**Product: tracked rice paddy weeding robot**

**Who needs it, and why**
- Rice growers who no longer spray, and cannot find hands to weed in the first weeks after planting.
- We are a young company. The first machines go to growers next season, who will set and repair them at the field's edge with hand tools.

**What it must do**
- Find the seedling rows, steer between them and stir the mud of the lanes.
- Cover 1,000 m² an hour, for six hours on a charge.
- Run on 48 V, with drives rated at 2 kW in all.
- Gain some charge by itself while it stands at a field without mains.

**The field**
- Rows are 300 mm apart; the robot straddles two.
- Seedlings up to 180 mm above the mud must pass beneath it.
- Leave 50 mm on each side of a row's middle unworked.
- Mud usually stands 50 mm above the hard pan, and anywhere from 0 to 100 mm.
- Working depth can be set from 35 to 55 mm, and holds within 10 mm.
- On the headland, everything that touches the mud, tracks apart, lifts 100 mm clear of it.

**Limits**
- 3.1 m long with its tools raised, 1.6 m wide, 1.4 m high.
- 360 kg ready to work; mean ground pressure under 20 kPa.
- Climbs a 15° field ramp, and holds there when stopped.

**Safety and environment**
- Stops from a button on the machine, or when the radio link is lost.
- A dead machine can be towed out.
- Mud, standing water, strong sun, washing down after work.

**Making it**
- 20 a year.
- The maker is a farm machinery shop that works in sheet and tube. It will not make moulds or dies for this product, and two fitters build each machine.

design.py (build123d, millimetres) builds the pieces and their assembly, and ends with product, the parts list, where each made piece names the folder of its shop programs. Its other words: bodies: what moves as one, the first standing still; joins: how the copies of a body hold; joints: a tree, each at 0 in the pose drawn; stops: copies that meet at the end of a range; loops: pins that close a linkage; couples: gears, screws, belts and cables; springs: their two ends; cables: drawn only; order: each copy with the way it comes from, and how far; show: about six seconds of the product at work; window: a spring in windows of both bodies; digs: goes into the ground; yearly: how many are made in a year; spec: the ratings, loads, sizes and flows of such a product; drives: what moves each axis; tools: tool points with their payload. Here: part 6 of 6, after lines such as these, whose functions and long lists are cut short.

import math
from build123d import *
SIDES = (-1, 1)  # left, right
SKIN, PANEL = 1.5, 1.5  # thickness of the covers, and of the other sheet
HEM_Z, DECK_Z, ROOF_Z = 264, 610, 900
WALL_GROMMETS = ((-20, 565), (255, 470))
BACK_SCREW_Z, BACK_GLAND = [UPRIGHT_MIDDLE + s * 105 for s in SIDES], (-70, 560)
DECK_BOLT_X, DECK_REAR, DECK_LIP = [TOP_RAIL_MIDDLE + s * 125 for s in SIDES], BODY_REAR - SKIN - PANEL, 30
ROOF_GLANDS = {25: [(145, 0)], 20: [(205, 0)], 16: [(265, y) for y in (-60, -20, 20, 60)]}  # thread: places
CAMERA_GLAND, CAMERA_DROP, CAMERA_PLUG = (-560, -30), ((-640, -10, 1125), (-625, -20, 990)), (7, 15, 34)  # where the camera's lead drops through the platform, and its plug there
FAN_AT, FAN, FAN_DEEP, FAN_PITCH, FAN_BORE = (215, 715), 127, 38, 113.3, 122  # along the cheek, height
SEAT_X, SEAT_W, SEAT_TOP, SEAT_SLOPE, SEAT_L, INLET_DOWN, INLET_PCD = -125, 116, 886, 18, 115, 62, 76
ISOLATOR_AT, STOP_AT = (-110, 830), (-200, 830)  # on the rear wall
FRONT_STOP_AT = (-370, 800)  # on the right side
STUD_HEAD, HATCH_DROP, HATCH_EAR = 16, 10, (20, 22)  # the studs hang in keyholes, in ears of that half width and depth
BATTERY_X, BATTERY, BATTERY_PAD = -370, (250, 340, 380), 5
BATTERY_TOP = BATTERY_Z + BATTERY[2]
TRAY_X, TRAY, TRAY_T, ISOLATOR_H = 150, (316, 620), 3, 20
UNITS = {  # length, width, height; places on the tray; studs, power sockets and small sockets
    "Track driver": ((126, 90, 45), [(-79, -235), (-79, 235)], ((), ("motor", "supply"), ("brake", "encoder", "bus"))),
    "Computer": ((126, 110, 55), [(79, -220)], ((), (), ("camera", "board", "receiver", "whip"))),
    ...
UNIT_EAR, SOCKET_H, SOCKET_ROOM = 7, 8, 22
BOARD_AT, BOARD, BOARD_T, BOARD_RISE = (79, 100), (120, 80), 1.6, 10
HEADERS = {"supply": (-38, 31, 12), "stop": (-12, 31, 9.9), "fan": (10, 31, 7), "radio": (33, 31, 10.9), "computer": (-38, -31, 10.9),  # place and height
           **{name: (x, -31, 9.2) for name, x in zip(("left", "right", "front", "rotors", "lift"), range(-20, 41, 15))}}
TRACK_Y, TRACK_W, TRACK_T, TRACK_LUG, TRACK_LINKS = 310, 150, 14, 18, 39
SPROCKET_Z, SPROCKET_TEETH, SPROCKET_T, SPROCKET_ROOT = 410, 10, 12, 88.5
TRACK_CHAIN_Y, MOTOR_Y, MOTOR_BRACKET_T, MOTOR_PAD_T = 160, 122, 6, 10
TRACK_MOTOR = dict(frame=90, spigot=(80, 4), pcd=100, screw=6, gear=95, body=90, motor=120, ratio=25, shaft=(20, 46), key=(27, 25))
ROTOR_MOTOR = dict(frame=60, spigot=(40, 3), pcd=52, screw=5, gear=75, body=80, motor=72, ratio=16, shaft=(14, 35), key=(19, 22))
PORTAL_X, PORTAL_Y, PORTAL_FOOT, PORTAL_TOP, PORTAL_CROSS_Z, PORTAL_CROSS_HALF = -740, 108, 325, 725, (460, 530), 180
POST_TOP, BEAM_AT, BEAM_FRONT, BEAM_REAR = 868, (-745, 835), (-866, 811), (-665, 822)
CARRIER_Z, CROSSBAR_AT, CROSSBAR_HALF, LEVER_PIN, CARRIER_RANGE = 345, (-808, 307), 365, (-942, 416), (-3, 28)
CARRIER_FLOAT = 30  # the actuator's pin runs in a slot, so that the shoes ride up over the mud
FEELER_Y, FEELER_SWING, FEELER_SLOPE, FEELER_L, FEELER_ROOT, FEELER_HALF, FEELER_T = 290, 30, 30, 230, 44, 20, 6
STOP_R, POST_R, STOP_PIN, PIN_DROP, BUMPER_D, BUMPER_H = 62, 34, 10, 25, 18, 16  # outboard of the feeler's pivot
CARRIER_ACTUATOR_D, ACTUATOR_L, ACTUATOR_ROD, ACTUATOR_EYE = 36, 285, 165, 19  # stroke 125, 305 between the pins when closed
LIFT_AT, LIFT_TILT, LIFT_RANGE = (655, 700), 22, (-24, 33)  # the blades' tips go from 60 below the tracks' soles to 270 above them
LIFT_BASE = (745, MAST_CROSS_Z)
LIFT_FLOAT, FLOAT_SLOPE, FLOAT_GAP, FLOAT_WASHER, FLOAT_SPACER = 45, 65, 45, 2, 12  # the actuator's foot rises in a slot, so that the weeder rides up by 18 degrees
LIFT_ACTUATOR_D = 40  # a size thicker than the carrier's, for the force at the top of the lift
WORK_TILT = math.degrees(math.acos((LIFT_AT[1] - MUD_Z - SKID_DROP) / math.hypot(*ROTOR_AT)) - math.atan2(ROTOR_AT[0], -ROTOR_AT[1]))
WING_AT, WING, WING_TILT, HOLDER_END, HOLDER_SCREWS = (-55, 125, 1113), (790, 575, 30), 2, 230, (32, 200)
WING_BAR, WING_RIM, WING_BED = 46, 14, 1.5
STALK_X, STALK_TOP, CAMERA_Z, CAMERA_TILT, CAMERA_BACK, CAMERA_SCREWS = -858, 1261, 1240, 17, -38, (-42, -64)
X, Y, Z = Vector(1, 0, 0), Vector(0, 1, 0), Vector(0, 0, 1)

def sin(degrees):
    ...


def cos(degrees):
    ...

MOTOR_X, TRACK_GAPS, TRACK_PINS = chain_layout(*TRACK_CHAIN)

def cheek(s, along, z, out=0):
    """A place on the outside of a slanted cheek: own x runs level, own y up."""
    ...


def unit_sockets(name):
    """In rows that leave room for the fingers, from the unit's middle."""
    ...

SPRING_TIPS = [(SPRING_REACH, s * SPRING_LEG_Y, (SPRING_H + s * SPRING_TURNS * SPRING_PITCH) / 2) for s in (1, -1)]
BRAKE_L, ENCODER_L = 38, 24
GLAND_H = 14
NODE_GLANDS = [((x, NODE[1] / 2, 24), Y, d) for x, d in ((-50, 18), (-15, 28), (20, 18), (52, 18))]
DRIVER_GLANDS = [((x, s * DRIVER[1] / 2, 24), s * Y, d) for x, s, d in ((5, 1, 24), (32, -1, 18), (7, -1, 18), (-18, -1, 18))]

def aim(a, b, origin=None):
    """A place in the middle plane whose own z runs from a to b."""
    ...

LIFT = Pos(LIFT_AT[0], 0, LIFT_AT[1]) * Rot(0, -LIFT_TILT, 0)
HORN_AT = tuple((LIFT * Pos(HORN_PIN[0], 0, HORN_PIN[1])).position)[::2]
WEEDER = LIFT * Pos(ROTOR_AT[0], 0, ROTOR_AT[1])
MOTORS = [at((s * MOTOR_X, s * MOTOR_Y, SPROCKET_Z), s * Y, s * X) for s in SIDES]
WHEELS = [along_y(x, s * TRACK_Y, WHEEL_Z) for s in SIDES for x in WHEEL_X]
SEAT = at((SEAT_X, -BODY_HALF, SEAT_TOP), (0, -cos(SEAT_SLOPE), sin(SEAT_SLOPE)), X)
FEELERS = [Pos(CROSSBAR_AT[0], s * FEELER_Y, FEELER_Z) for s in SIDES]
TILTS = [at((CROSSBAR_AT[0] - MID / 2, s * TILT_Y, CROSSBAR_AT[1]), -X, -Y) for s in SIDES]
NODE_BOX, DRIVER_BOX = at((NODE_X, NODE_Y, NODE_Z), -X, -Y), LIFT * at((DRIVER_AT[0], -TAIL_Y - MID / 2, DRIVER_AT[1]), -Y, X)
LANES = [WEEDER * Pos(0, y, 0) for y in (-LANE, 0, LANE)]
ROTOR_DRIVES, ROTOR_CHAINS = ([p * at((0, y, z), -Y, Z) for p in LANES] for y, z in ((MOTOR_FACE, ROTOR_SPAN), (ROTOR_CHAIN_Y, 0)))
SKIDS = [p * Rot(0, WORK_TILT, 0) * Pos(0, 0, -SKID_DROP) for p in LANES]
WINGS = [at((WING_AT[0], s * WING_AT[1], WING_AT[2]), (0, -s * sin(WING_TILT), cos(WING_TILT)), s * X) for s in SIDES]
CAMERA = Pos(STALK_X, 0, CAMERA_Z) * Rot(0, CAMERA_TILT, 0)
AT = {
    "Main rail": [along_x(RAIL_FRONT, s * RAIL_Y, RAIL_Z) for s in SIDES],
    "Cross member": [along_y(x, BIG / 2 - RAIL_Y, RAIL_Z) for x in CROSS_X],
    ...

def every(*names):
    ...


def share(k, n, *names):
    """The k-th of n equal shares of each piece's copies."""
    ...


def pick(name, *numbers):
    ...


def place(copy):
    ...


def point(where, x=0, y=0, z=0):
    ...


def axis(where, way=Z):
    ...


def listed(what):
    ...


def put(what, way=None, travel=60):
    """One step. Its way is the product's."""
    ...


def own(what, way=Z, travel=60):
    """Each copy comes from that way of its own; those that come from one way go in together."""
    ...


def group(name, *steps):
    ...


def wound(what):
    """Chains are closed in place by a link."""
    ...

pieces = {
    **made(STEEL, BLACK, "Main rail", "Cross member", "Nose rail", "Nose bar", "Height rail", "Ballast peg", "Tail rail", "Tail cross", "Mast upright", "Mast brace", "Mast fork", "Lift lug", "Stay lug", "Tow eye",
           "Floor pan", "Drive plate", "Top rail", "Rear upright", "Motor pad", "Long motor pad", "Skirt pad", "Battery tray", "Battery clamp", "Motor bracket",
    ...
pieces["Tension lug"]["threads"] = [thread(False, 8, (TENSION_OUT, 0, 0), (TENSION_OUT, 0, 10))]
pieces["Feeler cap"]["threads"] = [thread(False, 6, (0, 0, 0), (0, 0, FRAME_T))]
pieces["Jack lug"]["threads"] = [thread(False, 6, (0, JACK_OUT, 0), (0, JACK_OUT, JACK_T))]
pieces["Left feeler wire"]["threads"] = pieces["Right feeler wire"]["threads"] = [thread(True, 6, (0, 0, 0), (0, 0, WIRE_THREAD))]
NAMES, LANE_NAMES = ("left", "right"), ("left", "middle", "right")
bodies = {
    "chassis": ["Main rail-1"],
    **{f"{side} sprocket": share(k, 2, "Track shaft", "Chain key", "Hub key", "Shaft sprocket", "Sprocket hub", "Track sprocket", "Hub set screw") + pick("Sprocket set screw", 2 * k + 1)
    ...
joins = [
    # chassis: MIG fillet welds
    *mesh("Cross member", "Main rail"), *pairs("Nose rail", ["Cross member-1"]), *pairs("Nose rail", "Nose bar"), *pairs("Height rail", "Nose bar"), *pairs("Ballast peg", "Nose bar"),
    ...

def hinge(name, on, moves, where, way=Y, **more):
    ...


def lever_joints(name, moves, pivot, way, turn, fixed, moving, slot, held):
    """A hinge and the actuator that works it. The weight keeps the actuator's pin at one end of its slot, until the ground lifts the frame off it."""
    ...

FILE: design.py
joints = [
    *[hinge(f"{side} track", "chassis", f"{side} sprocket", (0, s * TRACK_Y, SPROCKET_Z), -Y) for s, side in zip(SIDES, NAMES)],
    *[hinge(f"{side} {part}", "chassis", f"{side} {part}", point(p), -Y) for p, side in zip(MOTORS, NAMES) for part in ("reducer", "motor")],
    *[hinge(f"{side} wheel {n + 1}", "chassis", f"{side} wheel {n + 1}", point(WHEELS[5 * k + n]), -Y) for k, side in enumerate(NAMES) for n in range(5)],
    hinge("fan", "chassis", "fan", point(AT["Fan rotor"][0]), axis(AT["Fan rotor"][0])),
    *lever_joints("carrier", "carrier", (PORTAL_X, CARRIER_Z), 1, CARRIER_RANGE, BEAM_FRONT, LEVER_PIN, ("carrier", -Z, CARRIER_FLOAT), every("Carrier actuator case", "Carrier actuator rod")),
    *[hinge(f"{side} feeler", "carrier", f"{side} feeler", point(p), Z, range=[-FEELER_SWING, FEELER_SWING]) for p, side in zip(FEELERS, NAMES)],
    *lever_joints("lift", "lift frame", LIFT_AT, -1, LIFT_RANGE, LIFT_BASE, HORN_AT, ("chassis", (cos(FLOAT_SLOPE), 0, sin(FLOAT_SLOPE)), LIFT_FLOAT), "load"),
    *[hinge(f"{lane} rotor", "lift frame", f"{lane} rotor", point(p), -Y) for p, lane in zip(LANES, LANE_NAMES)],
    *[hinge(f"{lane} rotor {part}", "lift frame", f"{lane} rotor {part}", point(p), -Y) for p, lane in zip(ROTOR_DRIVES, LANE_NAMES) for part in ("reducer", "motor")],
]

couples = [
    *[c for k, side in enumerate(NAMES) for c in (
        {"follows": f"{side} reducer", "drive": f"{side} track", "between": [f"Motor sprocket-{k + 1}", f"Shaft sprocket-{k + 1}"], "belt": f"Track chain-{k + 1}"},
        {"follows": f"{side} motor", "drive": f"{side} reducer", "ratio": TRACK_MOTOR["ratio"], "between": [f"Track motor rotor-{k + 1}", f"Track reducer output-{k + 1}"], "unit": True},
        *[{"follows": f"{side} wheel {n + 1}", "drive": f"{side} track", "between": [f"Track wheel-{5 * k + n + 1}", f"Track sprocket-{k + 1}"], "belt": f"Track-{k + 1}"} for n in range(5)])],
    *[c for k, lane in enumerate(LANE_NAMES, 1) for c in (
        {"follows": f"{lane} rotor reducer", "drive": f"{lane} rotor", "between": [f"Upper sprocket-{k}", f"Lower sprocket-{k}"], "belt": f"Rotor chain-{k}"},
        {"follows": f"{lane} rotor motor", "drive": f"{lane} rotor reducer", "ratio": ROTOR_MOTOR["ratio"], "between": [f"Rotor motor rotor-{k}", f"Rotor reducer output-{k}"], "unit": True})],
]


def cable(d, finish, *way, r=None):
    """A cable through corners that are rounded as widely as they allow, up to r. A name among them changes the body."""
    body, on, corners = "chassis", [], []
    for item in way:
        if isinstance(item, str):
            body = item
        else:
            on.append(body)
            corners.append(Vector(item))
    runs = [b - a for a, b in zip(corners, corners[1:])]
    turns = [0] + [math.tan(math.radians(a.get_angle(b) / 2)) for a, b in zip(runs, runs[1:])] + [0]
    through = [(on[0], corners[0], runs[0])]
    for k in range(1, len(runs)):
        radius = min(r or 8 * d, *[0.95 * runs[n].length / (turns[n] + turns[n + 1]) for n in (k - 1, k)])
        through += [(on[k], corners[k] + s * run.normalized() * radius * turns[k], run) for s, run in zip(SIDES, runs[k - 1:k + 1])]
    through.append((on[-1], corners[-1], runs[-1]))
    return {"d": d, "finish": finish, "through": [[b, [round(v, 1) for v in p], [round(v, 3) for v in run.normalized()]] for b, p, run in through]}


def port(name, plug, high, k=0):
    """A socket on a unit or on the board, and the corner above it."""
    if name == "Control board":
        x, y, z = point(AT[name][0] * Pos(0, 0, BOARD_T), *HEADERS[plug])
    else:
        x, y, z = point(AT[name][k], *unit_sockets(name)[plug], UNITS[name][0][2] + SOCKET_H)
    return [(x, y, z), (x, y, high)]


def into(*socket_at):
    return port(*socket_at)[::-1]


def jumper(d, finish, a, b, high):
    """From one socket on the tray to another, each as (unit, socket) or (unit, socket, copy)."""
    return cable(d, finish, *port(*a[:2], high, *a[2:]), *into(*b[:2], high, *b[2:]))


def down_shaft(a, b, high, low):
    """Through the holes of tray and deck."""
    return [(TRAY_X + a, b, high), (TRAY_X + a, b, low)]


def from_gland(where, gland, out):
    place_at, way, _ = gland
    return [point(where, *(Vector(place_at) + way * rise)) for rise in (GLAND_H, GLAND_H + out)]


def lift_point(u, y, w):
    return point(LIFT, u, y, w)


RUBBER, RED, GREY, WHITE = "black rubber", "red plastic", "grey plastic", "white plastic"
BOARD_NAME, BLOCK = "Control board", "Fuse block"
POLES = [(BATTERY_X + 85, s * 70, BATTERY_TOP + 14) for s in SIDES]
(FRONT_X, _), (REAR_X, _) = ROOF_GLANDS[25] + ROOF_GLANDS[20]
ISOLATOR_BACK, STOP_BACK = DECK_REAR + PANEL - 45, DECK_REAR + PANEL - 47
STATOR_TOP, BRAKE_TOP, ENCODER_TOP = (SPROCKET_Z + r for r in (TRACK_MOTOR["frame"] / 2 - 2, 38, 29))
BRAKE_Y, ENCODER_Y = (TRACK_MOTOR["gear"] + TRACK_MOTOR["motor"] + y - MOTOR_Y for y in (BRAKE_L / 2, BRAKE_L + ENCODER_L / 2))
(GROMMET_FRONT, GROMMET_REAR), STATOR_MIDDLE = WALL_GROMMETS, -ROTOR_MOTOR["gear"] - ROTOR_MOTOR["motor"] / 2

# Rails
#   48 V, 80 A: battery > main fuse > isolator > live group of the fuse block, which feeds the converter (10 A). With the isolator open, all of this is dead.
#   48 V charging: solar charger (3 A) and charging inlet (30 A) > charge fuses > main fuse, on the battery's side of the isolator, so the robot charges while it is switched off.
#   48 V switched, 3 x 30 A: live group > contactor > switched group > left and right track drivers, and the rotor driver by the rear conduit.
#   24 V, 15 A, limited by the converter: safety relay, which feeds the coils of contactor and actuator relay, and control board (3 A), which feeds computer, radio and fan.
#   24 V switched: converter > actuator relay > lift actuator's driver (4 A), and the sensor node by the front conduit (2 A).
#   5 V and 3.3 V, 0.5 A: made on the board for its controller and its CAN transceiver.
# Drives and sensors
#   Track motors (24 A peak), their brakes (24 V, released by the driver) and encoders: three cables from each track driver, down through the deck.
#   Rotor motors (10 A peak each) and their encoders: one hybrid cable each from the rotor driver. Lift actuator and its potentiometer: actuator driver, by the back glands.
#   Carrier actuator, both inclinometers (the right one through the left) and both feeler angle sensors: sensor node. Camera, satellite receiver and whip aerial: computer. Rod aerials: radio receiver.
#   One CAN bus joins board, computer, radio receiver, sensor node and all four drivers.
# Stop circuit: the safety relay reads both stop buttons, the radio's watchdog and the inlet's pilot contact, each on two channels, and closes only if the contactor's mirror
#   contact shows that it had opened. It feeds the coils of contactor and actuator relay itself, each through two contacts and by a lead that holds no other live core.
#   When they drop, all seven drives lose their supply and the spring brakes close. The board only gives the relay its enable and reads its signal contact,
#   so no fault of the board or of a lead to it can hold a coil; after a stop it disables the drivers over the bus as well, and waits for a new start.
# Plugs: each socket of a unit has its own coding. On the board, supply, stop, fan, computer and bus have five kinds of header; those of one kind have the same pins.
# The cables of 9 between battery, fuse, isolator, contactor and fuse block are single cores of 16 mm2, those of 7 at the charge fuses of 10 mm2; all others carry their own return.
cables = [
    # 48 V
    cable(9, RED, POLES[0], (*POLES[0][:2], 770), (-100, -62, 770), *into("Main fuse", "in", 770)),
    cable(9, RED, *port("Main fuse", "out", ISOLATOR_AT[1]), (200, ISOLATOR_AT[0] - 5, ISOLATOR_AT[1]), (ISOLATOR_BACK, ISOLATOR_AT[0] - 5, ISOLATOR_AT[1])),
    cable(9, RED, (ISOLATOR_BACK, ISOLATOR_AT[0] + 5, ISOLATOR_AT[1]), (230, ISOLATOR_AT[0] + 5, ISOLATOR_AT[1]), *into(BLOCK, "plus", 805)),
    cable(9, RUBBER, POLES[1], (*POLES[1][:2], 770), (-100, 50, 770), *into(BLOCK, "minus", 770)),
    jumper(9, RED, (BLOCK, "contactor"), ("Contactor", "in"), 790),
    jumper(9, RED, ("Contactor", "out"), (BLOCK, "switched"), 750),
    *[jumper(10, RUBBER, (BLOCK, side), ("Track driver", "supply", k), high) for k, (side, high) in enumerate(zip(NAMES, (765, 750)))],
    cable(8, RUBBER, *port(BLOCK, "rotors", 790), (REAR_X, -2.7, 790), (REAR_X, -2.7, ROOF_Z)),
    cable(16, RUBBER, (REAR_X, 0, ROOF_Z + 10), (REAR_X, 0, 1000), (335, 45, 970), (475, 40, 900), (460, -90, 620), (580, -200, 620), (570, -190, 830), "lift frame", *from_gland(DRIVER_BOX, DRIVER_GLANDS[0], 110)[::-1], r=70),
    jumper(7, RUBBER, (BLOCK, "converter"), ("Converter", "supply"), 730),
    jumper(7, RED, ("Main fuse", "charge"), ("Charge fuse", "plus"), 712),
    jumper(7, RUBBER, ("Charge fuse", "minus"), (BLOCK, "return"), 724),
    jumper(6, RUBBER, ("Solar charger", "battery"), ("Charge fuse", "solar"), 738),
    cable(11, RUBBER, *[point(SEAT, 5, -INLET_DOWN, z) for z in (PANEL - 22, -90)], (-110, 10, 800), *into("Charge fuse", "inlet", 800)),
    *[cable(6, RUBBER, point(box_at, z=WING[2] - 36), point(box_at, z=-75), (x, y, 990), (x, y, 845), *into("Solar charger", side, 830))
      for box_at, (x, y), side in zip(AT["Solar panel junction box"], ROOF_GLANDS[16][::3], NAMES)],
    # 24 V, stop loop and bus
    jumper(6, GREY, ("Converter", "board"), (BOARD_NAME, "supply"), 745),
    jumper(7, GREY, ("Converter", "relay"), ("Actuator relay", "supply"), 735),
    jumper(7, GREY, ("Actuator relay", "lift"), ("Actuator driver", "supply"), 770),
    cable(7, GREY, *port("Actuator relay", "front", 770), (FRONT_X, -5, 770), (FRONT_X, -5, ROOF_Z)),
    jumper(5, GREY, ("Converter", "safety"), ("Safety relay", "supply"), 722),
    jumper(5, GREY, (BOARD_NAME, "stop"), ("Safety relay", "board"), 728),
    cable(6, GREY, *port("Safety relay", "rear", 800), (200, *STOP_AT), (STOP_BACK, *STOP_AT)),
    cable(6, GREY, *port("Safety relay", "front", 845), (-100, 45, 845), (FRONT_STOP_AT[0], 150, FRONT_STOP_AT[1]), point(AT["Stop button"][1], z=-47)),
    cable(5, GREY, *[point(SEAT, -12, -INLET_DOWN, z) for z in (PANEL - 22, -90)], (-125, 30, 815), *into("Safety relay", "inlet", 815)),
    jumper(5, GREY, ("Contactor", "mirror"), ("Safety relay", "mirror"), 752),
    jumper(5, GREY, ("Safety relay", "relay"), ("Actuator relay", "coil"), 712),
    jumper(5, GREY, ("Safety relay", "contactor"), ("Contactor", "coil"), 740),
    cable(4, RUBBER, *port(BOARD_NAME, "fan", 815), (20, -200, 850), (-200, -200, 850), *[point(AT["Fan frame"][0], 40, FAN / 2 + h, -FAN_DEEP / 2) for h in (60, 0)]),
    jumper(6, GREY, (BOARD_NAME, "radio"), ("Radio receiver", "board"), 720),
    jumper(5, GREY, ("Radio receiver", "watchdog"), ("Safety relay", "radio"), 757),
    jumper(6, GREY, (BOARD_NAME, "computer"), ("Computer", "board"), 738),
    *[jumper(5, GREY, (BOARD_NAME, side), ("Track driver", "bus", k), high) for k, (side, high) in enumerate(zip(NAMES, (720, 735)))],
    jumper(5, GREY, (BOARD_NAME, "lift"), ("Actuator driver", "bus"), 705),
    cable(5, GREY, *port(BOARD_NAME, "front", 780), (FRONT_X, 5, 780), (FRONT_X, 5, ROOF_Z)),
    cable(5, RUBBER, *port(BOARD_NAME, "rotors", 790), (REAR_X, 4.2, 790), (REAR_X, 4.2, ROOF_Z)),
    # track drives; the left one's signal leads run outside the wall, away from the motor leads
    cable(10, RUBBER, *port("Track driver", "motor", 780), *down_shaft(-18, -10, 780, 540), (-MOTOR_X, 30, 540), (-MOTOR_X, 30, STATOR_TOP)),
    cable(10, RUBBER, *port("Track driver", "motor", 775, 1), *down_shaft(-18, 10, 775, 540), (MOTOR_X, 0, 490), (MOTOR_X, 0, STATOR_TOP)),
    *[cable(7, GREY, *port("Track driver", part, 745 + 6 * s), *down_shaft(5 + 5 * s, -20, 745 + 6 * s, 560), (GROMMET_REAR[0] - 4 * s, -110, GROMMET_REAR[1]), (GROMMET_REAR[0] - 4 * s, -250, GROMMET_REAR[1]),
            (GROMMET_REAR[0] - 15 - 10 * s, -250, 555 - 10 * s), (90, -250, 556 - 7 * s), (GROMMET_FRONT[0], -250, GROMMET_FRONT[1] - 4 * s), (GROMMET_FRONT[0], -130, GROMMET_FRONT[1] - 4 * s), (-MOTOR_X, y, 560), (-MOTOR_X, y, top), r=30)
      for s, part, y, top in zip(SIDES, ("brake", "encoder"), (BRAKE_Y, ENCODER_Y), (BRAKE_TOP, ENCODER_TOP))],
    *[cable(7, GREY, *port("Track driver", part, 765 + 6 * s, 1), *down_shaft(5 + 5 * s, 20, 765 + 6 * s, 545 + 8 * s), (MOTOR_X, -y, 515 + 8 * s), (MOTOR_X, -y, top))
      for s, part, y, top in zip(SIDES, ("brake", "encoder"), (BRAKE_Y, ENCODER_Y), (BRAKE_TOP, ENCODER_TOP))],
    # lift and weeder
    *[cable(7, RUBBER, *port("Actuator driver", part, 700 + 14 * (s > 0)), *down_shaft(18, 6 * s, 700 + 14 * (s > 0), BACK_GLAND[1]), (250, s * -BACK_GLAND[0], BACK_GLAND[1]), (400, s * -BACK_GLAND[0], BACK_GLAND[1]),
            (420, 75 * s, 370), (550, 75 * s, 370), (570, 70 * s, 655), "lift actuator", *[point(AT["Lift actuator case"][0], 0, s * y, 100) for y in (70, LIFT_ACTUATOR_D / 2)], r=70)
      for s, part in zip(SIDES, ("motor", "feedback"))],
    *[cable(9, RUBBER, "lift frame", *from_gland(DRIVER_BOX, gland, 42), *[lift_point(*p) for p in via], *[point(drive, 0, -out, STATOR_MIDDLE) for out in (95, ROTOR_MOTOR["body"] / 2 - 2)])
      for gland, drive, via in zip(DRIVER_GLANDS[1:], ROTOR_DRIVES, ([(165, -168, -250)], [(105, -100, -200), (165, 120, -225)], [(70, -100, -200), (70, 360, -200), (165, 440, -215)]))],
    # front carrier
    cable(22, RUBBER, (FRONT_X, 0, ROOF_Z + 10), (FRONT_X, 0, 1043), (-15, -70, 925), (-400, -100, 914), (-590, -170, 932), (-790, -148, 762), (-885, -108, 650), *from_gland(NODE_BOX, NODE_GLANDS[1], 40)[::-1], r=200),
    cable(6, RUBBER, *from_gland(NODE_BOX, NODE_GLANDS[0], 70), (-830, -60, 700), "carrier actuator", *[point(AT["Carrier actuator case"][0], 0, -y, 50) for y in (60, CARRIER_ACTUATOR_D / 2)]),
    cable(8, RUBBER, *from_gland(NODE_BOX, NODE_GLANDS[2], 55), (-915, -135, 585), (-945, -150, 420), "carrier", (-905, -205, 335), *[point(TILTS[0], x, 33, 25) for x in (110, 45)], r=90),
    cable(8, RUBBER, "carrier", *[point(p, s * 45, 33, 25) for p, s in zip(TILTS, SIDES)]),
    *[cable(5, RUBBER, *[(x, y + 3 * s, z) for x, y, z in from_gland(NODE_BOX, NODE_GLANDS[3], 35)], *via, "carrier", (-860, s * (FEELER_Y - 50), 345), *[point(p, 0, out, 7) for out in (45, 14)], r=90)
      for s, p, via in zip(SIDES, AT["Angle sensor"], ([(-900, -185, 560), (-915, -200, 400)], [(-800, -110, 590), (-810, 170, 580), (-815, 200, 370)]))],
    # camera and aerials
    cable(7, WHITE, *[point(CAMERA, CAMERA_BACK - 27, y, -50) for y in (30, 65)], (-790, 45, 1185), CAMERA_DROP[0], point(AT["Camera plug"][0], z=-4), r=60),
    cable(7, WHITE, point(AT["Camera plug"][0], z=4), CAMERA_DROP[1], (*CAMERA_GLAND, 975), (*CAMERA_GLAND, 825), (-20, -30, 825), *into("Computer", "camera", 800), r=60),
    *[cable(5, RUBBER, point(AT[name][0], z=-24), point(AT[name][0], z=-58 - 5 * s), (x, y, 1040 - 5 * s), (x, y, 850), *into("Computer", plug, 790))
      for s, (x, y), name, plug in zip(SIDES, ROOF_GLANDS[16][1:], ("Satellite receiver", "Whip aerial"), ("receiver", "whip"))],
    *[cable(9, RUBBER, point(aerial, z=-24), point(aerial, z=-115), point(cheek(s, 175, 580, 15)), *[point(elbow, x, 0, 17) for x in (105, 40)], r=120) for s, aerial, elbow in zip(SIDES, AT["Rod aerial"], AT["Elbow gland"])],
    *[cable(5, RUBBER, point(elbow, z=-9), point(elbow, z=-30), (-200, s * 186, 600), (-130, y, 750), (30, y, 800 - 20 * s), *into("Radio receiver", side, 800 - 20 * s))
      for s, side, elbow, y in zip(SIDES, NAMES, AT["Elbow gland"], (5, 200))],
]

LIFT_UP, LIFT_BACK = axis(LIFT), axis(LIFT, X)
TRACK_GEARMOTOR = ("Track reducer", "Track reducer output", "Track motor stator", "Track motor rotor", "Track brake", "Track encoder")
ROTOR_DRIVE_UNIT = ("Rotor reducer", "Rotor reducer output", "Rotor motor stator", "Rotor motor rotor", "Rotor encoder")


def reach(what, *moves):
    """One step by several straight moves, from its place outward."""
    return [{"put": listed(what), "path": [list(m) for m in moves]}]


def wheel_steps(n):
    """One wheel with its bearings and axle, built on the bench."""
    first, second = ([f"Wheel bearing inner-{k}", f"Wheel bearing outer-{k}"] for k in (2 * n + 1, 2 * n + 2))
    return group(f"wheel {n + 1}", put([f"Wheel hub-{n + 1}"]), put([f"Track wheel-{n + 1}"], Y, 80), put(first, -Y, 30), put([f"Wheel axle-{n + 1}"], Y, 90), put(second, Y, 35),
                 own(share(n, 10, "Axle O-ring"), Z, 20), own(share(n, 10, "Wheel seal"), Z, 20), own(share(n, 10, "Wheel spacer"), Z, 20))


def track_steps(k):
    s, side, half = SIDES[k], NAMES[k], lambda *names: share(k, 2, *names)
    out, inner, outer = s * Y, lambda name: share(k, 4, name), lambda name: share(k + 2, 4, name)
    return [
        *group(f"{side} track frame", put(half("Inner side plate")), put(half("Track boss"), -out), put(half("Tension lug")[:1], -out), put(half("Track tie"), out), put(half("Outer side plate"), out), put(half("Tension lug")[1:], out), own(half("Strut bolt"), Z, 30),
               *[wheel_steps(5 * k + n) + put([f"@wheel {5 * k + n + 1}"], -Z, 130) for n in range(5)],
               own(half("Axle bolt")), own(half("Tension block")), own(half("Idler bolt")), own(half("Tension nut"), Z, 20), own(half("Tension screw"), Z, 65)),
        *put(half("Track shaft seal"), out), *put([f"{side.title()} wall-1"], out), *own(half("Wall screw")),
        *put(inner("Flange unit housing") + inner("Flange unit ring"), -out), *own(half("Flange unit dowel"), Z, 25), *own(half("Inner unit bolt")), *own(inner("Flange unit nut"), Z, 30),
        *put([f"@{side} track frame"], out, 100), *reach(half("Boss bolt")[::2], -40 * out, -300 * Z), *reach(half("Boss bolt")[1::2], -80 * out, 400 * Z),
        *put(half("Track shaft"), out, 260), *own(inner("Flange unit grub screw"), Z, 20), *own(half("Chain key", "Hub key"), Z, 20), *put(half("Shaft sprocket"), -out, 40), *own([f"Sprocket set screw-{2 * k + 1}"], Z, 20),
        *group(f"{side} sprocket", put(half("Sprocket hub")), put(half("Track sprocket"), out)), *put([f"@{side} sprocket"], out, 120), *own(half("Hub set screw"), Z, 20),
        *group(f"{side} strut", put(half("Track strut")), put(half("Strut rib"), out), put(outer("Flange unit housing") + outer("Flange unit ring"), -out), own(half("Outer unit bolt")), own(outer("Flange unit nut"))),
        *put([f"@{side} strut"], out, 80), *own(half("Strut nut"), Z, 30), *own(outer("Flange unit grub screw"), Z, 20), *wound(half("Track")),
    ]


def motor_steps(k):
    s, side, half = SIDES[k], NAMES[k], lambda *names: share(k, 2, *names)
    return [*group(f"{side} drive", put(half("Motor bracket")), put(half(*TRACK_GEARMOTOR), -s * Y, 80), own(half("Motor screw")), put(half("Motor sprocket"), s * Y), own([f"Sprocket set screw-{2 * k + 2}"], Z, 20)),
            *put([f"@{side} drive"], Z, 350), *own(half("Bracket washer"), Z, 10), *own(half("Bracket screw"), Z, 20), *wound(half("Track chain")),
            *reach(f"{side.title()} chain guard", -25 * s * Y, 350 * Z), *own(half("Chain guard screw"), Z, 15)]


def panel_steps(k):
    out, name, half = SIDES[k] * Y, f"{NAMES[k]} panel", lambda *names: share(k, 2, *names)
    return put(half("Panel gasket"), out) + group(name, put(name.capitalize()), put(half("Panel rib"), -out)) + put([f"@{name}"], out)


def hatch_steps(k):
    out, name, half = SIDES[k] * Y, f"{NAMES[k]} hatch", lambda *names: share(k, 2, *names)
    return group(name, put(half("Side hatch")), put(half("Hatch stud"), -out)) + reach([f"@{name}"], HATCH_DROP * Z, 60 * out) + own(half("Hatch knob"))


def feeler_steps(k):
    side, half = NAMES[k], lambda *names: share(k, 2, *names)
    return [*group(f"{side} feeler", put(half("Feeler plate")), put(half("Feeler pin"), Z), put(half("Feeler bar"), -Z), own(half("Feeler cap")), put(half("Spring post"), -Z), put(half("Feeler magnet"), Z),
                   own(half("Wire nut")), own(f"{side.title()} feeler wire"), [{"put": half("Feeler band"), "in_place": "tied"}]),
            *reach([f"@{side} feeler"], -90 * Z, -120 * X), *put(half("Feeler spring"), -Z), *put(half("Feeler washer")[:1], Z), *put(half("Feeler washer")[1:], -Z), *put(half("Feeler clip"), -X, 20),
            *group(f"{side} shoe", put(half("Shoe stay")), put(half("Feeler shoe"), -Z)), *put([f"@{side} shoe"], -SIDES[k] * Y), *own(half("Shoe screw"))]


def rotor_steps(n):
    """Half a rotor, and the half hood over it."""
    out, sixth = SIDES[n % 2] * Y, lambda *names: share(n, 6, *names)
    return [*group(f"rotor {n + 1}", put(sixth("Rotor hub")), put(sixth("Rotor plate"), out), own(sixth("Blade seat")), own(sixth("Rotor blade"), Z, 8), own(sixth("Blade screw"), Z, 15)),
            *put([f"@rotor {n + 1}"], out, 70), *own(sixth("Rotor pin"), Z, 90),
            *group(f"guard {n + 1}", put(sixth("Mud guard")), put(sixth("Guard cheek"), out)), *put([f"@guard {n + 1}"], out, 100), *own(sixth("Guard screw"), Z, 15)]


def shaft_steps(k):
    """Each bearing goes on by a sleeve on its inner ring, the left one through its housing's empty seal seat. The floating housing slides on by hand, and the seals come last."""
    lane, third = LANE_NAMES[k], lambda *names: share(k, 3, *names)
    left, right = (lambda *names, n=n: share(n, 6, *names) for n in (2 * k, 2 * k + 1))
    bearing = ("Rotor bearing inner", "Rotor bearing outer")
    return [*group(f"{lane} shaft", put(third("Rotor shaft")), put(third("Lower sprocket"), Y, 100), own(third("Sprocket pin"), Z, 40), own(third("Rotor spacer"), -Z, 80),
                   put(right(*bearing), Y, 70), put(right("Shaft circlip"), Y),
                   group(f"{lane} housing", put(third("Bearing housing")), put(left(*bearing), Y, 25), put(third("Bore circlip"), Y, 15)), put([f"@{lane} housing"], -Y, 70), put(left("Shaft circlip"), -Y)),
            *put([f"@{lane} shaft"], -Y, 130), *put(third("Floating housing"), Y, 70), *own(third("Housing screw"), Z, 15), *own(third("Rotor seal"), Z, 50)]

def lane_steps(k):
    """One weeding unit is built on the bench, and clamped under the tool bar."""
    lane, third, down = LANE_NAMES[k], lambda *names: share(k, 3, *names), axis(LIFT, -Z)
    return [*group(f"{lane} unit", put(third("Weeder leg")), put(third("Chain plate"), -Y), put(third("Leg head"), LIFT_UP), put(third("Leg foot"), down), own(third("Filler boss")), own(third("Bearing pad")),
                   put(third("Drive pad", "Jack lug"), Y), own(third("Guard lug", "Skid arm"), X), shaft_steps(k), put(third("Case gasket"), Y),
                   group(f"{lane} rotor drive", put(third("Motor plate")), put(third(*ROTOR_DRIVE_UNIT), Y), own(third("Rotor motor screw"), Z, 20), put(third("Upper sprocket"), -Y, 40), own(third("Upper set screw"), Z, 15)),
                   put([f"@{lane} rotor drive"], Y), wound(third("Rotor chain")), own(third("Slide washer"), Z, 5), own(third("Slide screw"), Z, 20),
                   group(f"{lane} jack", put(third("Jack screw")), own(third("Jack nut"), -Z, 30)), reach([f"@{lane} jack"], 17 * Vector(down), 40 * Y), own(third("Filler plug"), Z, 15),
                   put(third("Chain gasket"), -Y), put(third("Chain cover"), -Y), own(third("Chain cover screw"), Z, 15),
                   group(f"{lane} skid", put(third("Depth skid")), own(third("Skid stem"), Y)), put([f"@{lane} skid"], axis(SKIDS[k], -Z), 100),
                   own(third("Skid washer"), Z, 5), own(third("Skid screw"), Z, 35), own(third("Skid nut"), Z, 20), rotor_steps(2 * k), rotor_steps(2 * k + 1)),
            *put([f"@{lane} unit"], down), *put(third("Clamp plate"), LIFT_UP, 20), *own(third("Clamp bolt"), Z, 50)]


def slot_pinned(k, pin):
    """The washer under the head goes on first."""
    (nut_side, head_side), nut = share(k, 2, "Slot pin washer"), share(k, 2, "Slot pin nut")
    return put([head_side], -Y, 20) + own(pin, Z, 80) + put([nut_side], Y, 20) + own(nut, Z, 20)


def frame_nuts(copies, wing):
    """They go in over the rear flange from the frame's open back, and are held there while the screws are driven."""
    steps = []
    for copy in copies:
        x = (wing.inverse() * place(copy)).position.X
        inward = math.copysign(30, x if abs(x) < WING_BAR else -x)
        steps += reach([copy], 9 * Vector(axis(wing)), inward * Vector(axis(wing, X)) + 10 * Vector(axis(wing, Y)), -60 * Vector(axis(wing)))
    return steps


def wing_steps(k):
    side, half, p = NAMES[k], lambda *names: share(k, 2, *names), WINGS[k]
    return [*group(f"{side} wing", put(half("Holder back")), own(half("Holder end")), put(half("Holder fin"), axis(p, Y)), put(half("Holder lug"), axis(p, -Y)),
                   put(half("Solar panel frame", "Solar panel bed", "Solar panel laminate", "Solar panel cells", "Solar panel junction box"), axis(p, Y), 250), own(half("Panel screw")), frame_nuts(half("Panel nut"), p)),
            *put([f"@{side} wing"], Z), *own(half("Wing bolt"), Z, 25), *own(half("Wing nut"), Z, 20), *own(half("Tab screw"), Z, 80), *frame_nuts(half("Tab nut"), p)]


def cheek_steps(k):
    """The fittings that both cheeks have."""
    half = lambda *names: share(k, 2, *names)
    return [step for name in ("Aerial bracket", "Aerial bracket screw", "Rod aerial", "Rod aerial nut", "Elbow gland", "Elbow nut") for step in own(half(name))]


def pinned(*numbers):
    return own(pick("Link pin", *numbers), Z, 50) + own(pick("Link pin nut", *numbers), Z, 20)


# Screws without a lock nut go in with medium threadlocker. The rotor reducers and the bearing housings are bedded in flange sealant, and the legs are filled
# with fluid grease to the lower shaft. The seams of the electronics box are sealed before it is coated.
order = [
    *put(["Main rail-1"]), *put("Cross member", Y), *put(["Main rail-2"], Y), *put("Nose rail", -X), *put("Nose bar", -X), *put("Height rail", Z), *own("Ballast peg"),
    *put("Tail rail", X), *put("Tail cross", X, 90), *put("Mast upright", Z), *put("Mast cross", X), *put("Mast brace", Z - X), *put("Mast fork", Z, 100), *put("Lift lug", X), *own("Tow eye", X),
    *put("Floor pan", Z), *put(["Drive plate-1"], -Y), *put(["Drive plate-2"], Y), *put(every("Motor pad", "Long motor pad"), Z), *put("Battery tray", Z), *own("Skirt pad"), *put("Rear upright", Z), *put("Top rail", Z),
    *own(every("Wall rivet nut", "Back rivet nut", "Deck rivet nut", "Battery rivet nut", "Portal rivet nut"), Z, 30), *put(every("Mast plug") + pick("Square plug", 1, 2), Z, 20),
    *track_steps(0), *track_steps(1), *motor_steps(0), *motor_steps(1), *put("Wall grommet", -Y),
    *group("back wall", put("Back wall"), own("Back gland"), own("Back gland nut")), *put(["@back wall"], X), *own("Back screw"),
    *group("electronics box", put("Deck"), own(every("Cover nut")[:6], Z, 10), own("Deck nut"),
           group("rear wall", put("Rear wall"), own("Corner nut", Z, 10), put("Vent cowl", X), put("Cowl lid", Z)), put(["@rear wall"], X), put("Rack post", Z),
           group("bulkhead", put("Bulkhead"), own(every("Cover nut")[6:], Z, 10)), put(["@bulkhead"], -X), put("Rear roof", Z, 180), put("Post cap", Z), put(["Door frame-1"], -Y), put(["Door frame-2"], Y),
           put("Deck grommet", Z, 20), put("Filter mat", -Z, 200), own(["Stop button-1", "Isolator-1"], Z, 80), own(pick("Switch nut", 1, 3)),
           put(every("Front conduit fitting", "Rear conduit fitting") + every("Roof gland")[:-1], Z), put(every("Front conduit nut", "Rear conduit nut") + every("Roof gland nut")[:-1], -Z)),
    *put(["@electronics box"], Z),
    *[step for k, s in enumerate(SIDES) for step in reach(pick("Deck bolt", 2 * k + 1), 60 * Z, 60 * X, s * 200 * Y) + reach(pick("Deck bolt", 2 * k + 2), 60 * Z, s * 200 * Y) + reach(share(k, 2, "Tray isolator"), 60 * Z, s * 300 * Y)],
    *group("electronics", put("Electronics tray"), put(every("Unit nut", "Board nut"), -Z), put("Tray grommet", Z, 20), put(every(*UNITS), Z), put("Unit screw", Z), put("Board standoff", Z), put("Control board", Z), put("Board screw", Z)),
    *reach(["@electronics"], 20 * Z, -700 * Y), *[step for k, s in enumerate(SIDES) for step in reach(share(k, 2, "Tray screw"), 60 * Z, s * 300 * Y)],
    *panel_steps(0), *panel_steps(1), *own(every("Cover screw", "Corner screw")),
    *put("Battery pad", Z), *put(["Battery rod-1"], Z),
    *group("hood", put("Left cheek"), own(pick("Cheek nut", 1, 2, 3, 4, 9) + ["Hatch nut-1"]), put("Nose panel", X), group("cheek frame", put("Cheek frame"), own("Cheek frame nut", Z, 10)), put(["@cheek frame"], X),
           put(["Shelf-1"], X), put(["Skirt-1"], X), group("front roof", put("Front roof"), own("Roof nut")), put(["@front roof"], Z),
           group("inlet seat", put("Inlet seat"), put(["Seat gusset-1"], -X), put(["Seat gusset-2"], X), own("Inlet nut", Z, 8)), put(["@inlet seat"], -Y),
           put("Hood seal", X), own("Charge inlet"), own(every("Inlet screw", "Tether screw", "Cheek screw")),
           put(every("Fan frame", "Fan rotor"), axis(AT["Fan frame"][0], -Z), 12), own("Fan guard"), own("Fan screw"), own("Fan nut", Z, 15), own("Cover pad"),
           cheek_steps(0), own(["Roof gland-5"]), own(["Roof gland nut-5"])),
    *put(["@hood"], Z, 680), *own(["Skirt screw-1", "Hood screw-1"]), *hatch_steps(0),
    *group("portal", put("Portal upright"), put(share(0, 3, "Pivot sleeve"), Y, 45), put("Portal cross", X), put("Portal head", Z), put("Portal post", Z), put("Stay lug", Z), put("Node bracket", -Y), put("Post plug", Z, 20),
           own(share(0, 3, "Pivot bush"), Z, 20), put(["Carrier beam-1"], -Y), put(["Carrier beam-2"], Y), pinned(1), put("Beam stay", X), pinned(2, 3)),
    *put(["@portal"], -X), *own("Portal bolt", Z, 85), *put("Sensor node", -X), *own("Node screw", Z, 20),
    *group("carrier", put("Crossbar"), put(share(1, 3, "Pivot sleeve"), Z), put("Carrier ear", X + Z), put("Carrier lever", Z), put("Shoe lug", X), put("Stop pin", -Z, 80), own(share(1, 3, "Pivot bush"), Z, 20),
           own("Feeler rivet nut", Z, 15), put("Feeler bumper", -Z), feeler_steps(0), feeler_steps(1), put("Sensor spacer", Z), put("Angle sensor", Z), put("Sensor screw", Z),
           own("Tilt rivet nut"), own("Tilt sensor"), own("Tilt screw")),
    *put(["@carrier"], -X, 120), *own(share(0, 2, "Pivot pin"), Z, 70), *own(share(0, 2, "Pivot nut"), Z, 20), *put(every("Carrier actuator case", "Carrier actuator rod"), -X), *pinned(4), *slot_pinned(0, "Carrier slot pin"),
    *group("weeder", put("Lift arm"), put(share(2, 3, "Pivot sleeve"), Y, 45), put("Lift cross", LIFT_BACK), put("Hanger", axis(LIFT, -Z)), put("Hanger gusset", axis(LIFT, X - Z)), put("Tool bar", LIFT_BACK), put("Lift horn", LIFT_UP),
           own(share(2, 3, "Pivot bush"), Z, 20), put("Rotor driver", -Y), own("Driver screw"),
           lane_steps(0), lane_steps(1), lane_steps(2)),
    *put(["@weeder"], LIFT_BACK, 120), *own(share(1, 2, "Pivot pin"), Z, 70), *own(share(1, 2, "Pivot nut"), Z, 20), *put(every("Lift actuator case", "Lift actuator rod"), axis(aim(LIFT_BASE, HORN_AT), Z - X * 0.6), 70), *pinned(5),
    *put("Slot pin spacer", -Z), *slot_pinned(1, "Lift slot pin"),
    *group("rack", put(["Rack rail-1"]), put("Rack cross", Y), put(["Rack rail-2"], Y), own("Rack arm"), put(every("Rack lug", "Wing tab"), Z), put("Aerial plate", Z), put(every("Satellite receiver", "Whip aerial"), Z), own("Aerial nut"),
           put("Wing rest", Z), own("Rest screw")),
    *put(["@rack"], Z), *put("Rack bolt", Z, 70),
    *group("platform", put(["Platform rail-1"]), put("Platform cross", Y), put(["Platform rail-2"], Y), put("Platform plate", Z), put("Platform prop", -Z), put("Prop foot", -Z), own("Platform rivet nut", Z, 20),
           group("stalk", put("Camera stalk"), put("Stalk foot", -Z)), put(["@stalk"], Z), own("Stalk bolt"),
           group("camera", put("Camera"), put("Camera yoke", axis(CAMERA, X)), own("Camera screw")), put("Stalk sleeve", Z, 40), put(["@camera"], -X), own("Yoke bolt", Z, 70), own("Yoke nut"), put(["Square plug-3"], Z, 20)),
    *put(["@platform"], -X, 85), *own("Platform bolt"), *put("Prop screw", Z), *put("Camera plug", -Y),
    *wing_steps(0), *wing_steps(1),
    # The battery goes in last, from the right. It is changed the same way, and the left gear motor after it, with only the right ballast and cheek off.
    *reach("Battery", 80 * Z, 600 * Y), *reach(["Battery rod-2"], 25 * Z, 300 * Y),
    *group("battery clamp", put("Battery clamp"), put(["Battery sleeve-1"], -Y, 30), put(["Battery sleeve-2"], Y, 30)), *reach(["@battery clamp"], 45 * Z, 600 * Y), *own("Battery nut", Z, 20),
    *group("right cheek", put("Right cheek"), own(pick("Cheek nut", 5, 6, 7, 8) + ["Hatch nut-2"]), put(["Shelf-2"], X), put(["Skirt-2"], X), put("Cheek seal", X),
           own(["Stop button-2"], Z, 80), own(["Switch nut-2"]), cheek_steps(1)),
    *reach(["@right cheek"], 10 * Y - 4 * X, 35 * Z, 400 * Y), *own(every("Cheek frame screw") + ["Skirt screw-2", "Hood screw-2"]), *hatch_steps(1),
    *[step for k, s in enumerate((-1, -1, 1, 1)) for step in group(f"ballast {k + 1}", put([f"Ballast plate-{k + 1}"]), own([f"Ballast handle-{k + 1}"])) + put([f"@ballast {k + 1}"], s * Y, 100)],
    *own("Ballast collar"), *own("Ballast nut"),
]

SEATED = {"carrier float.slide": 0, "lift float.slide": 0}
product = {
    "name": "Tracked rice paddy weeding robot",
    "yearly": 20,
    "pieces": pieces,
    "bodies": bodies,
    "joins": joins,
    "joints": joints,
    "couples": couples,
    "loops": [{"between": ["carrier actuator", "chassis"], "at": [BEAM_FRONT[0], 0, BEAM_FRONT[1]], "axis": [0, 1, 0]}, {"between": ["lift rod", "lift frame"], "at": [HORN_AT[0], 0, HORN_AT[1]], "axis": [0, 1, 0]}],
    "stops": [*[{"joint": f"{side} feeler", "at": e * FEELER_SWING, "between": [f"Feeler plate-{k}", f"Feeler bumper-{k}"]} for k, side in enumerate(NAMES, 1) for e in SIDES],
              *[{"joint": f"{name.lower()} float.slide", "at": end, "between": [f"{name} slot pin-1", lug]} for name, lug, travel in (("Carrier", "Carrier lever-1", CARRIER_FLOAT), ("Lift", "Lift lug-1", LIFT_FLOAT)) for end in (0, travel)]],
    "springs": [{"copy": f"Feeler spring-{k + 1}", "from": ["carrier", point(p, STOP_R, *SPRING_TIPS[0][1:])], "to": [f"{side} feeler", point(p, POST_R, *SPRING_TIPS[1][1:])], "window": True}
                for k, (side, p) in enumerate(zip(NAMES, AT["Feeler spring"]))],
    "drives": [
        # 1.6 N m x 25 x 2 at 85 %; 600 mm of track a turn, so 0.6 m/s
        *[{"joint": f"{side} track", "by": [f"Track motor stator-{k + 1}", f"Track motor rotor-{k + 1}"], "rated": 68, "peak": 135, "speed": 360, "brake": True} for k, side in enumerate(NAMES)],
        # on levers of at least 154 and 74 mm they give 77 and 296 N m; they have no brake but a screw that locks itself
        # The shoes read the mud's height, and the computer sets the lift's stroke from it: the actuator bears the weeder and its rotors' thrust, the skids only lift it over high ground.
        {"joint": "carrier stroke", "by": every("Carrier actuator case", "Carrier actuator rod"), "rated": 500, "peak": 550, "speed": 7, "brake": True},
        {"joint": "lift stroke", "by": every("Lift actuator case", "Lift actuator rod"), "rated": 4000, "peak": 4400, "speed": 5, "brake": True},
        # 0.95 N m x 16 at 88 %, up to 187 rpm; the driver's limit of 10 A sets the peak
        *[{"joint": f"{lane} rotor", "by": [f"Rotor motor stator-{k}", f"Rotor motor rotor-{k}"], "rated": 13, "peak": 22, "speed": 1120} for k, lane in enumerate(LANE_NAMES, 1)],
    ],
    "tools": [{"on": "Tool bar-1", "at": point(WEEDER), "payload_kg": 6}],  # mud and weeds on the rotors
    "digs": every("Rotor blade", "Blade seat", "Blade screw", "Rotor plate", "Depth skid", "Skid stem"),
    "cables": cables,
    "order": order,
    "show": [
        {"move": {"carrier": 24, "lift": 30, **SEATED}, "seconds": 1},
        {"move": {"left track": 108, "right track": -108}, "seconds": 0.8},
        {"move": {"carrier": 0, "lift": round(WORK_TILT - LIFT_TILT, 1), **SEATED}, "seconds": 1.2},
        {"move": {"left track": 414, "right track": 198, **{f"{lane} rotor": 720 for lane in LANE_NAMES}, "fan": 1440, "left feeler": 20, "right feeler": -12}, "seconds": 1.5, "steady": True},
        {"move": {"left track": 720, "right track": 504, **{f"{lane} rotor": 1440 for lane in LANE_NAMES}, "fan": 2880, "left feeler": -14, "right feeler": 20}, "seconds": 1.5, "steady": True},
        {"move": {"lift": 0, "left feeler": 0, "right feeler": 0, **SEATED}, "seconds": 1},
    ],
    "spec": {"grams": 280000, "volts": 48, "watts": 2000, "run_hours": 6},
}
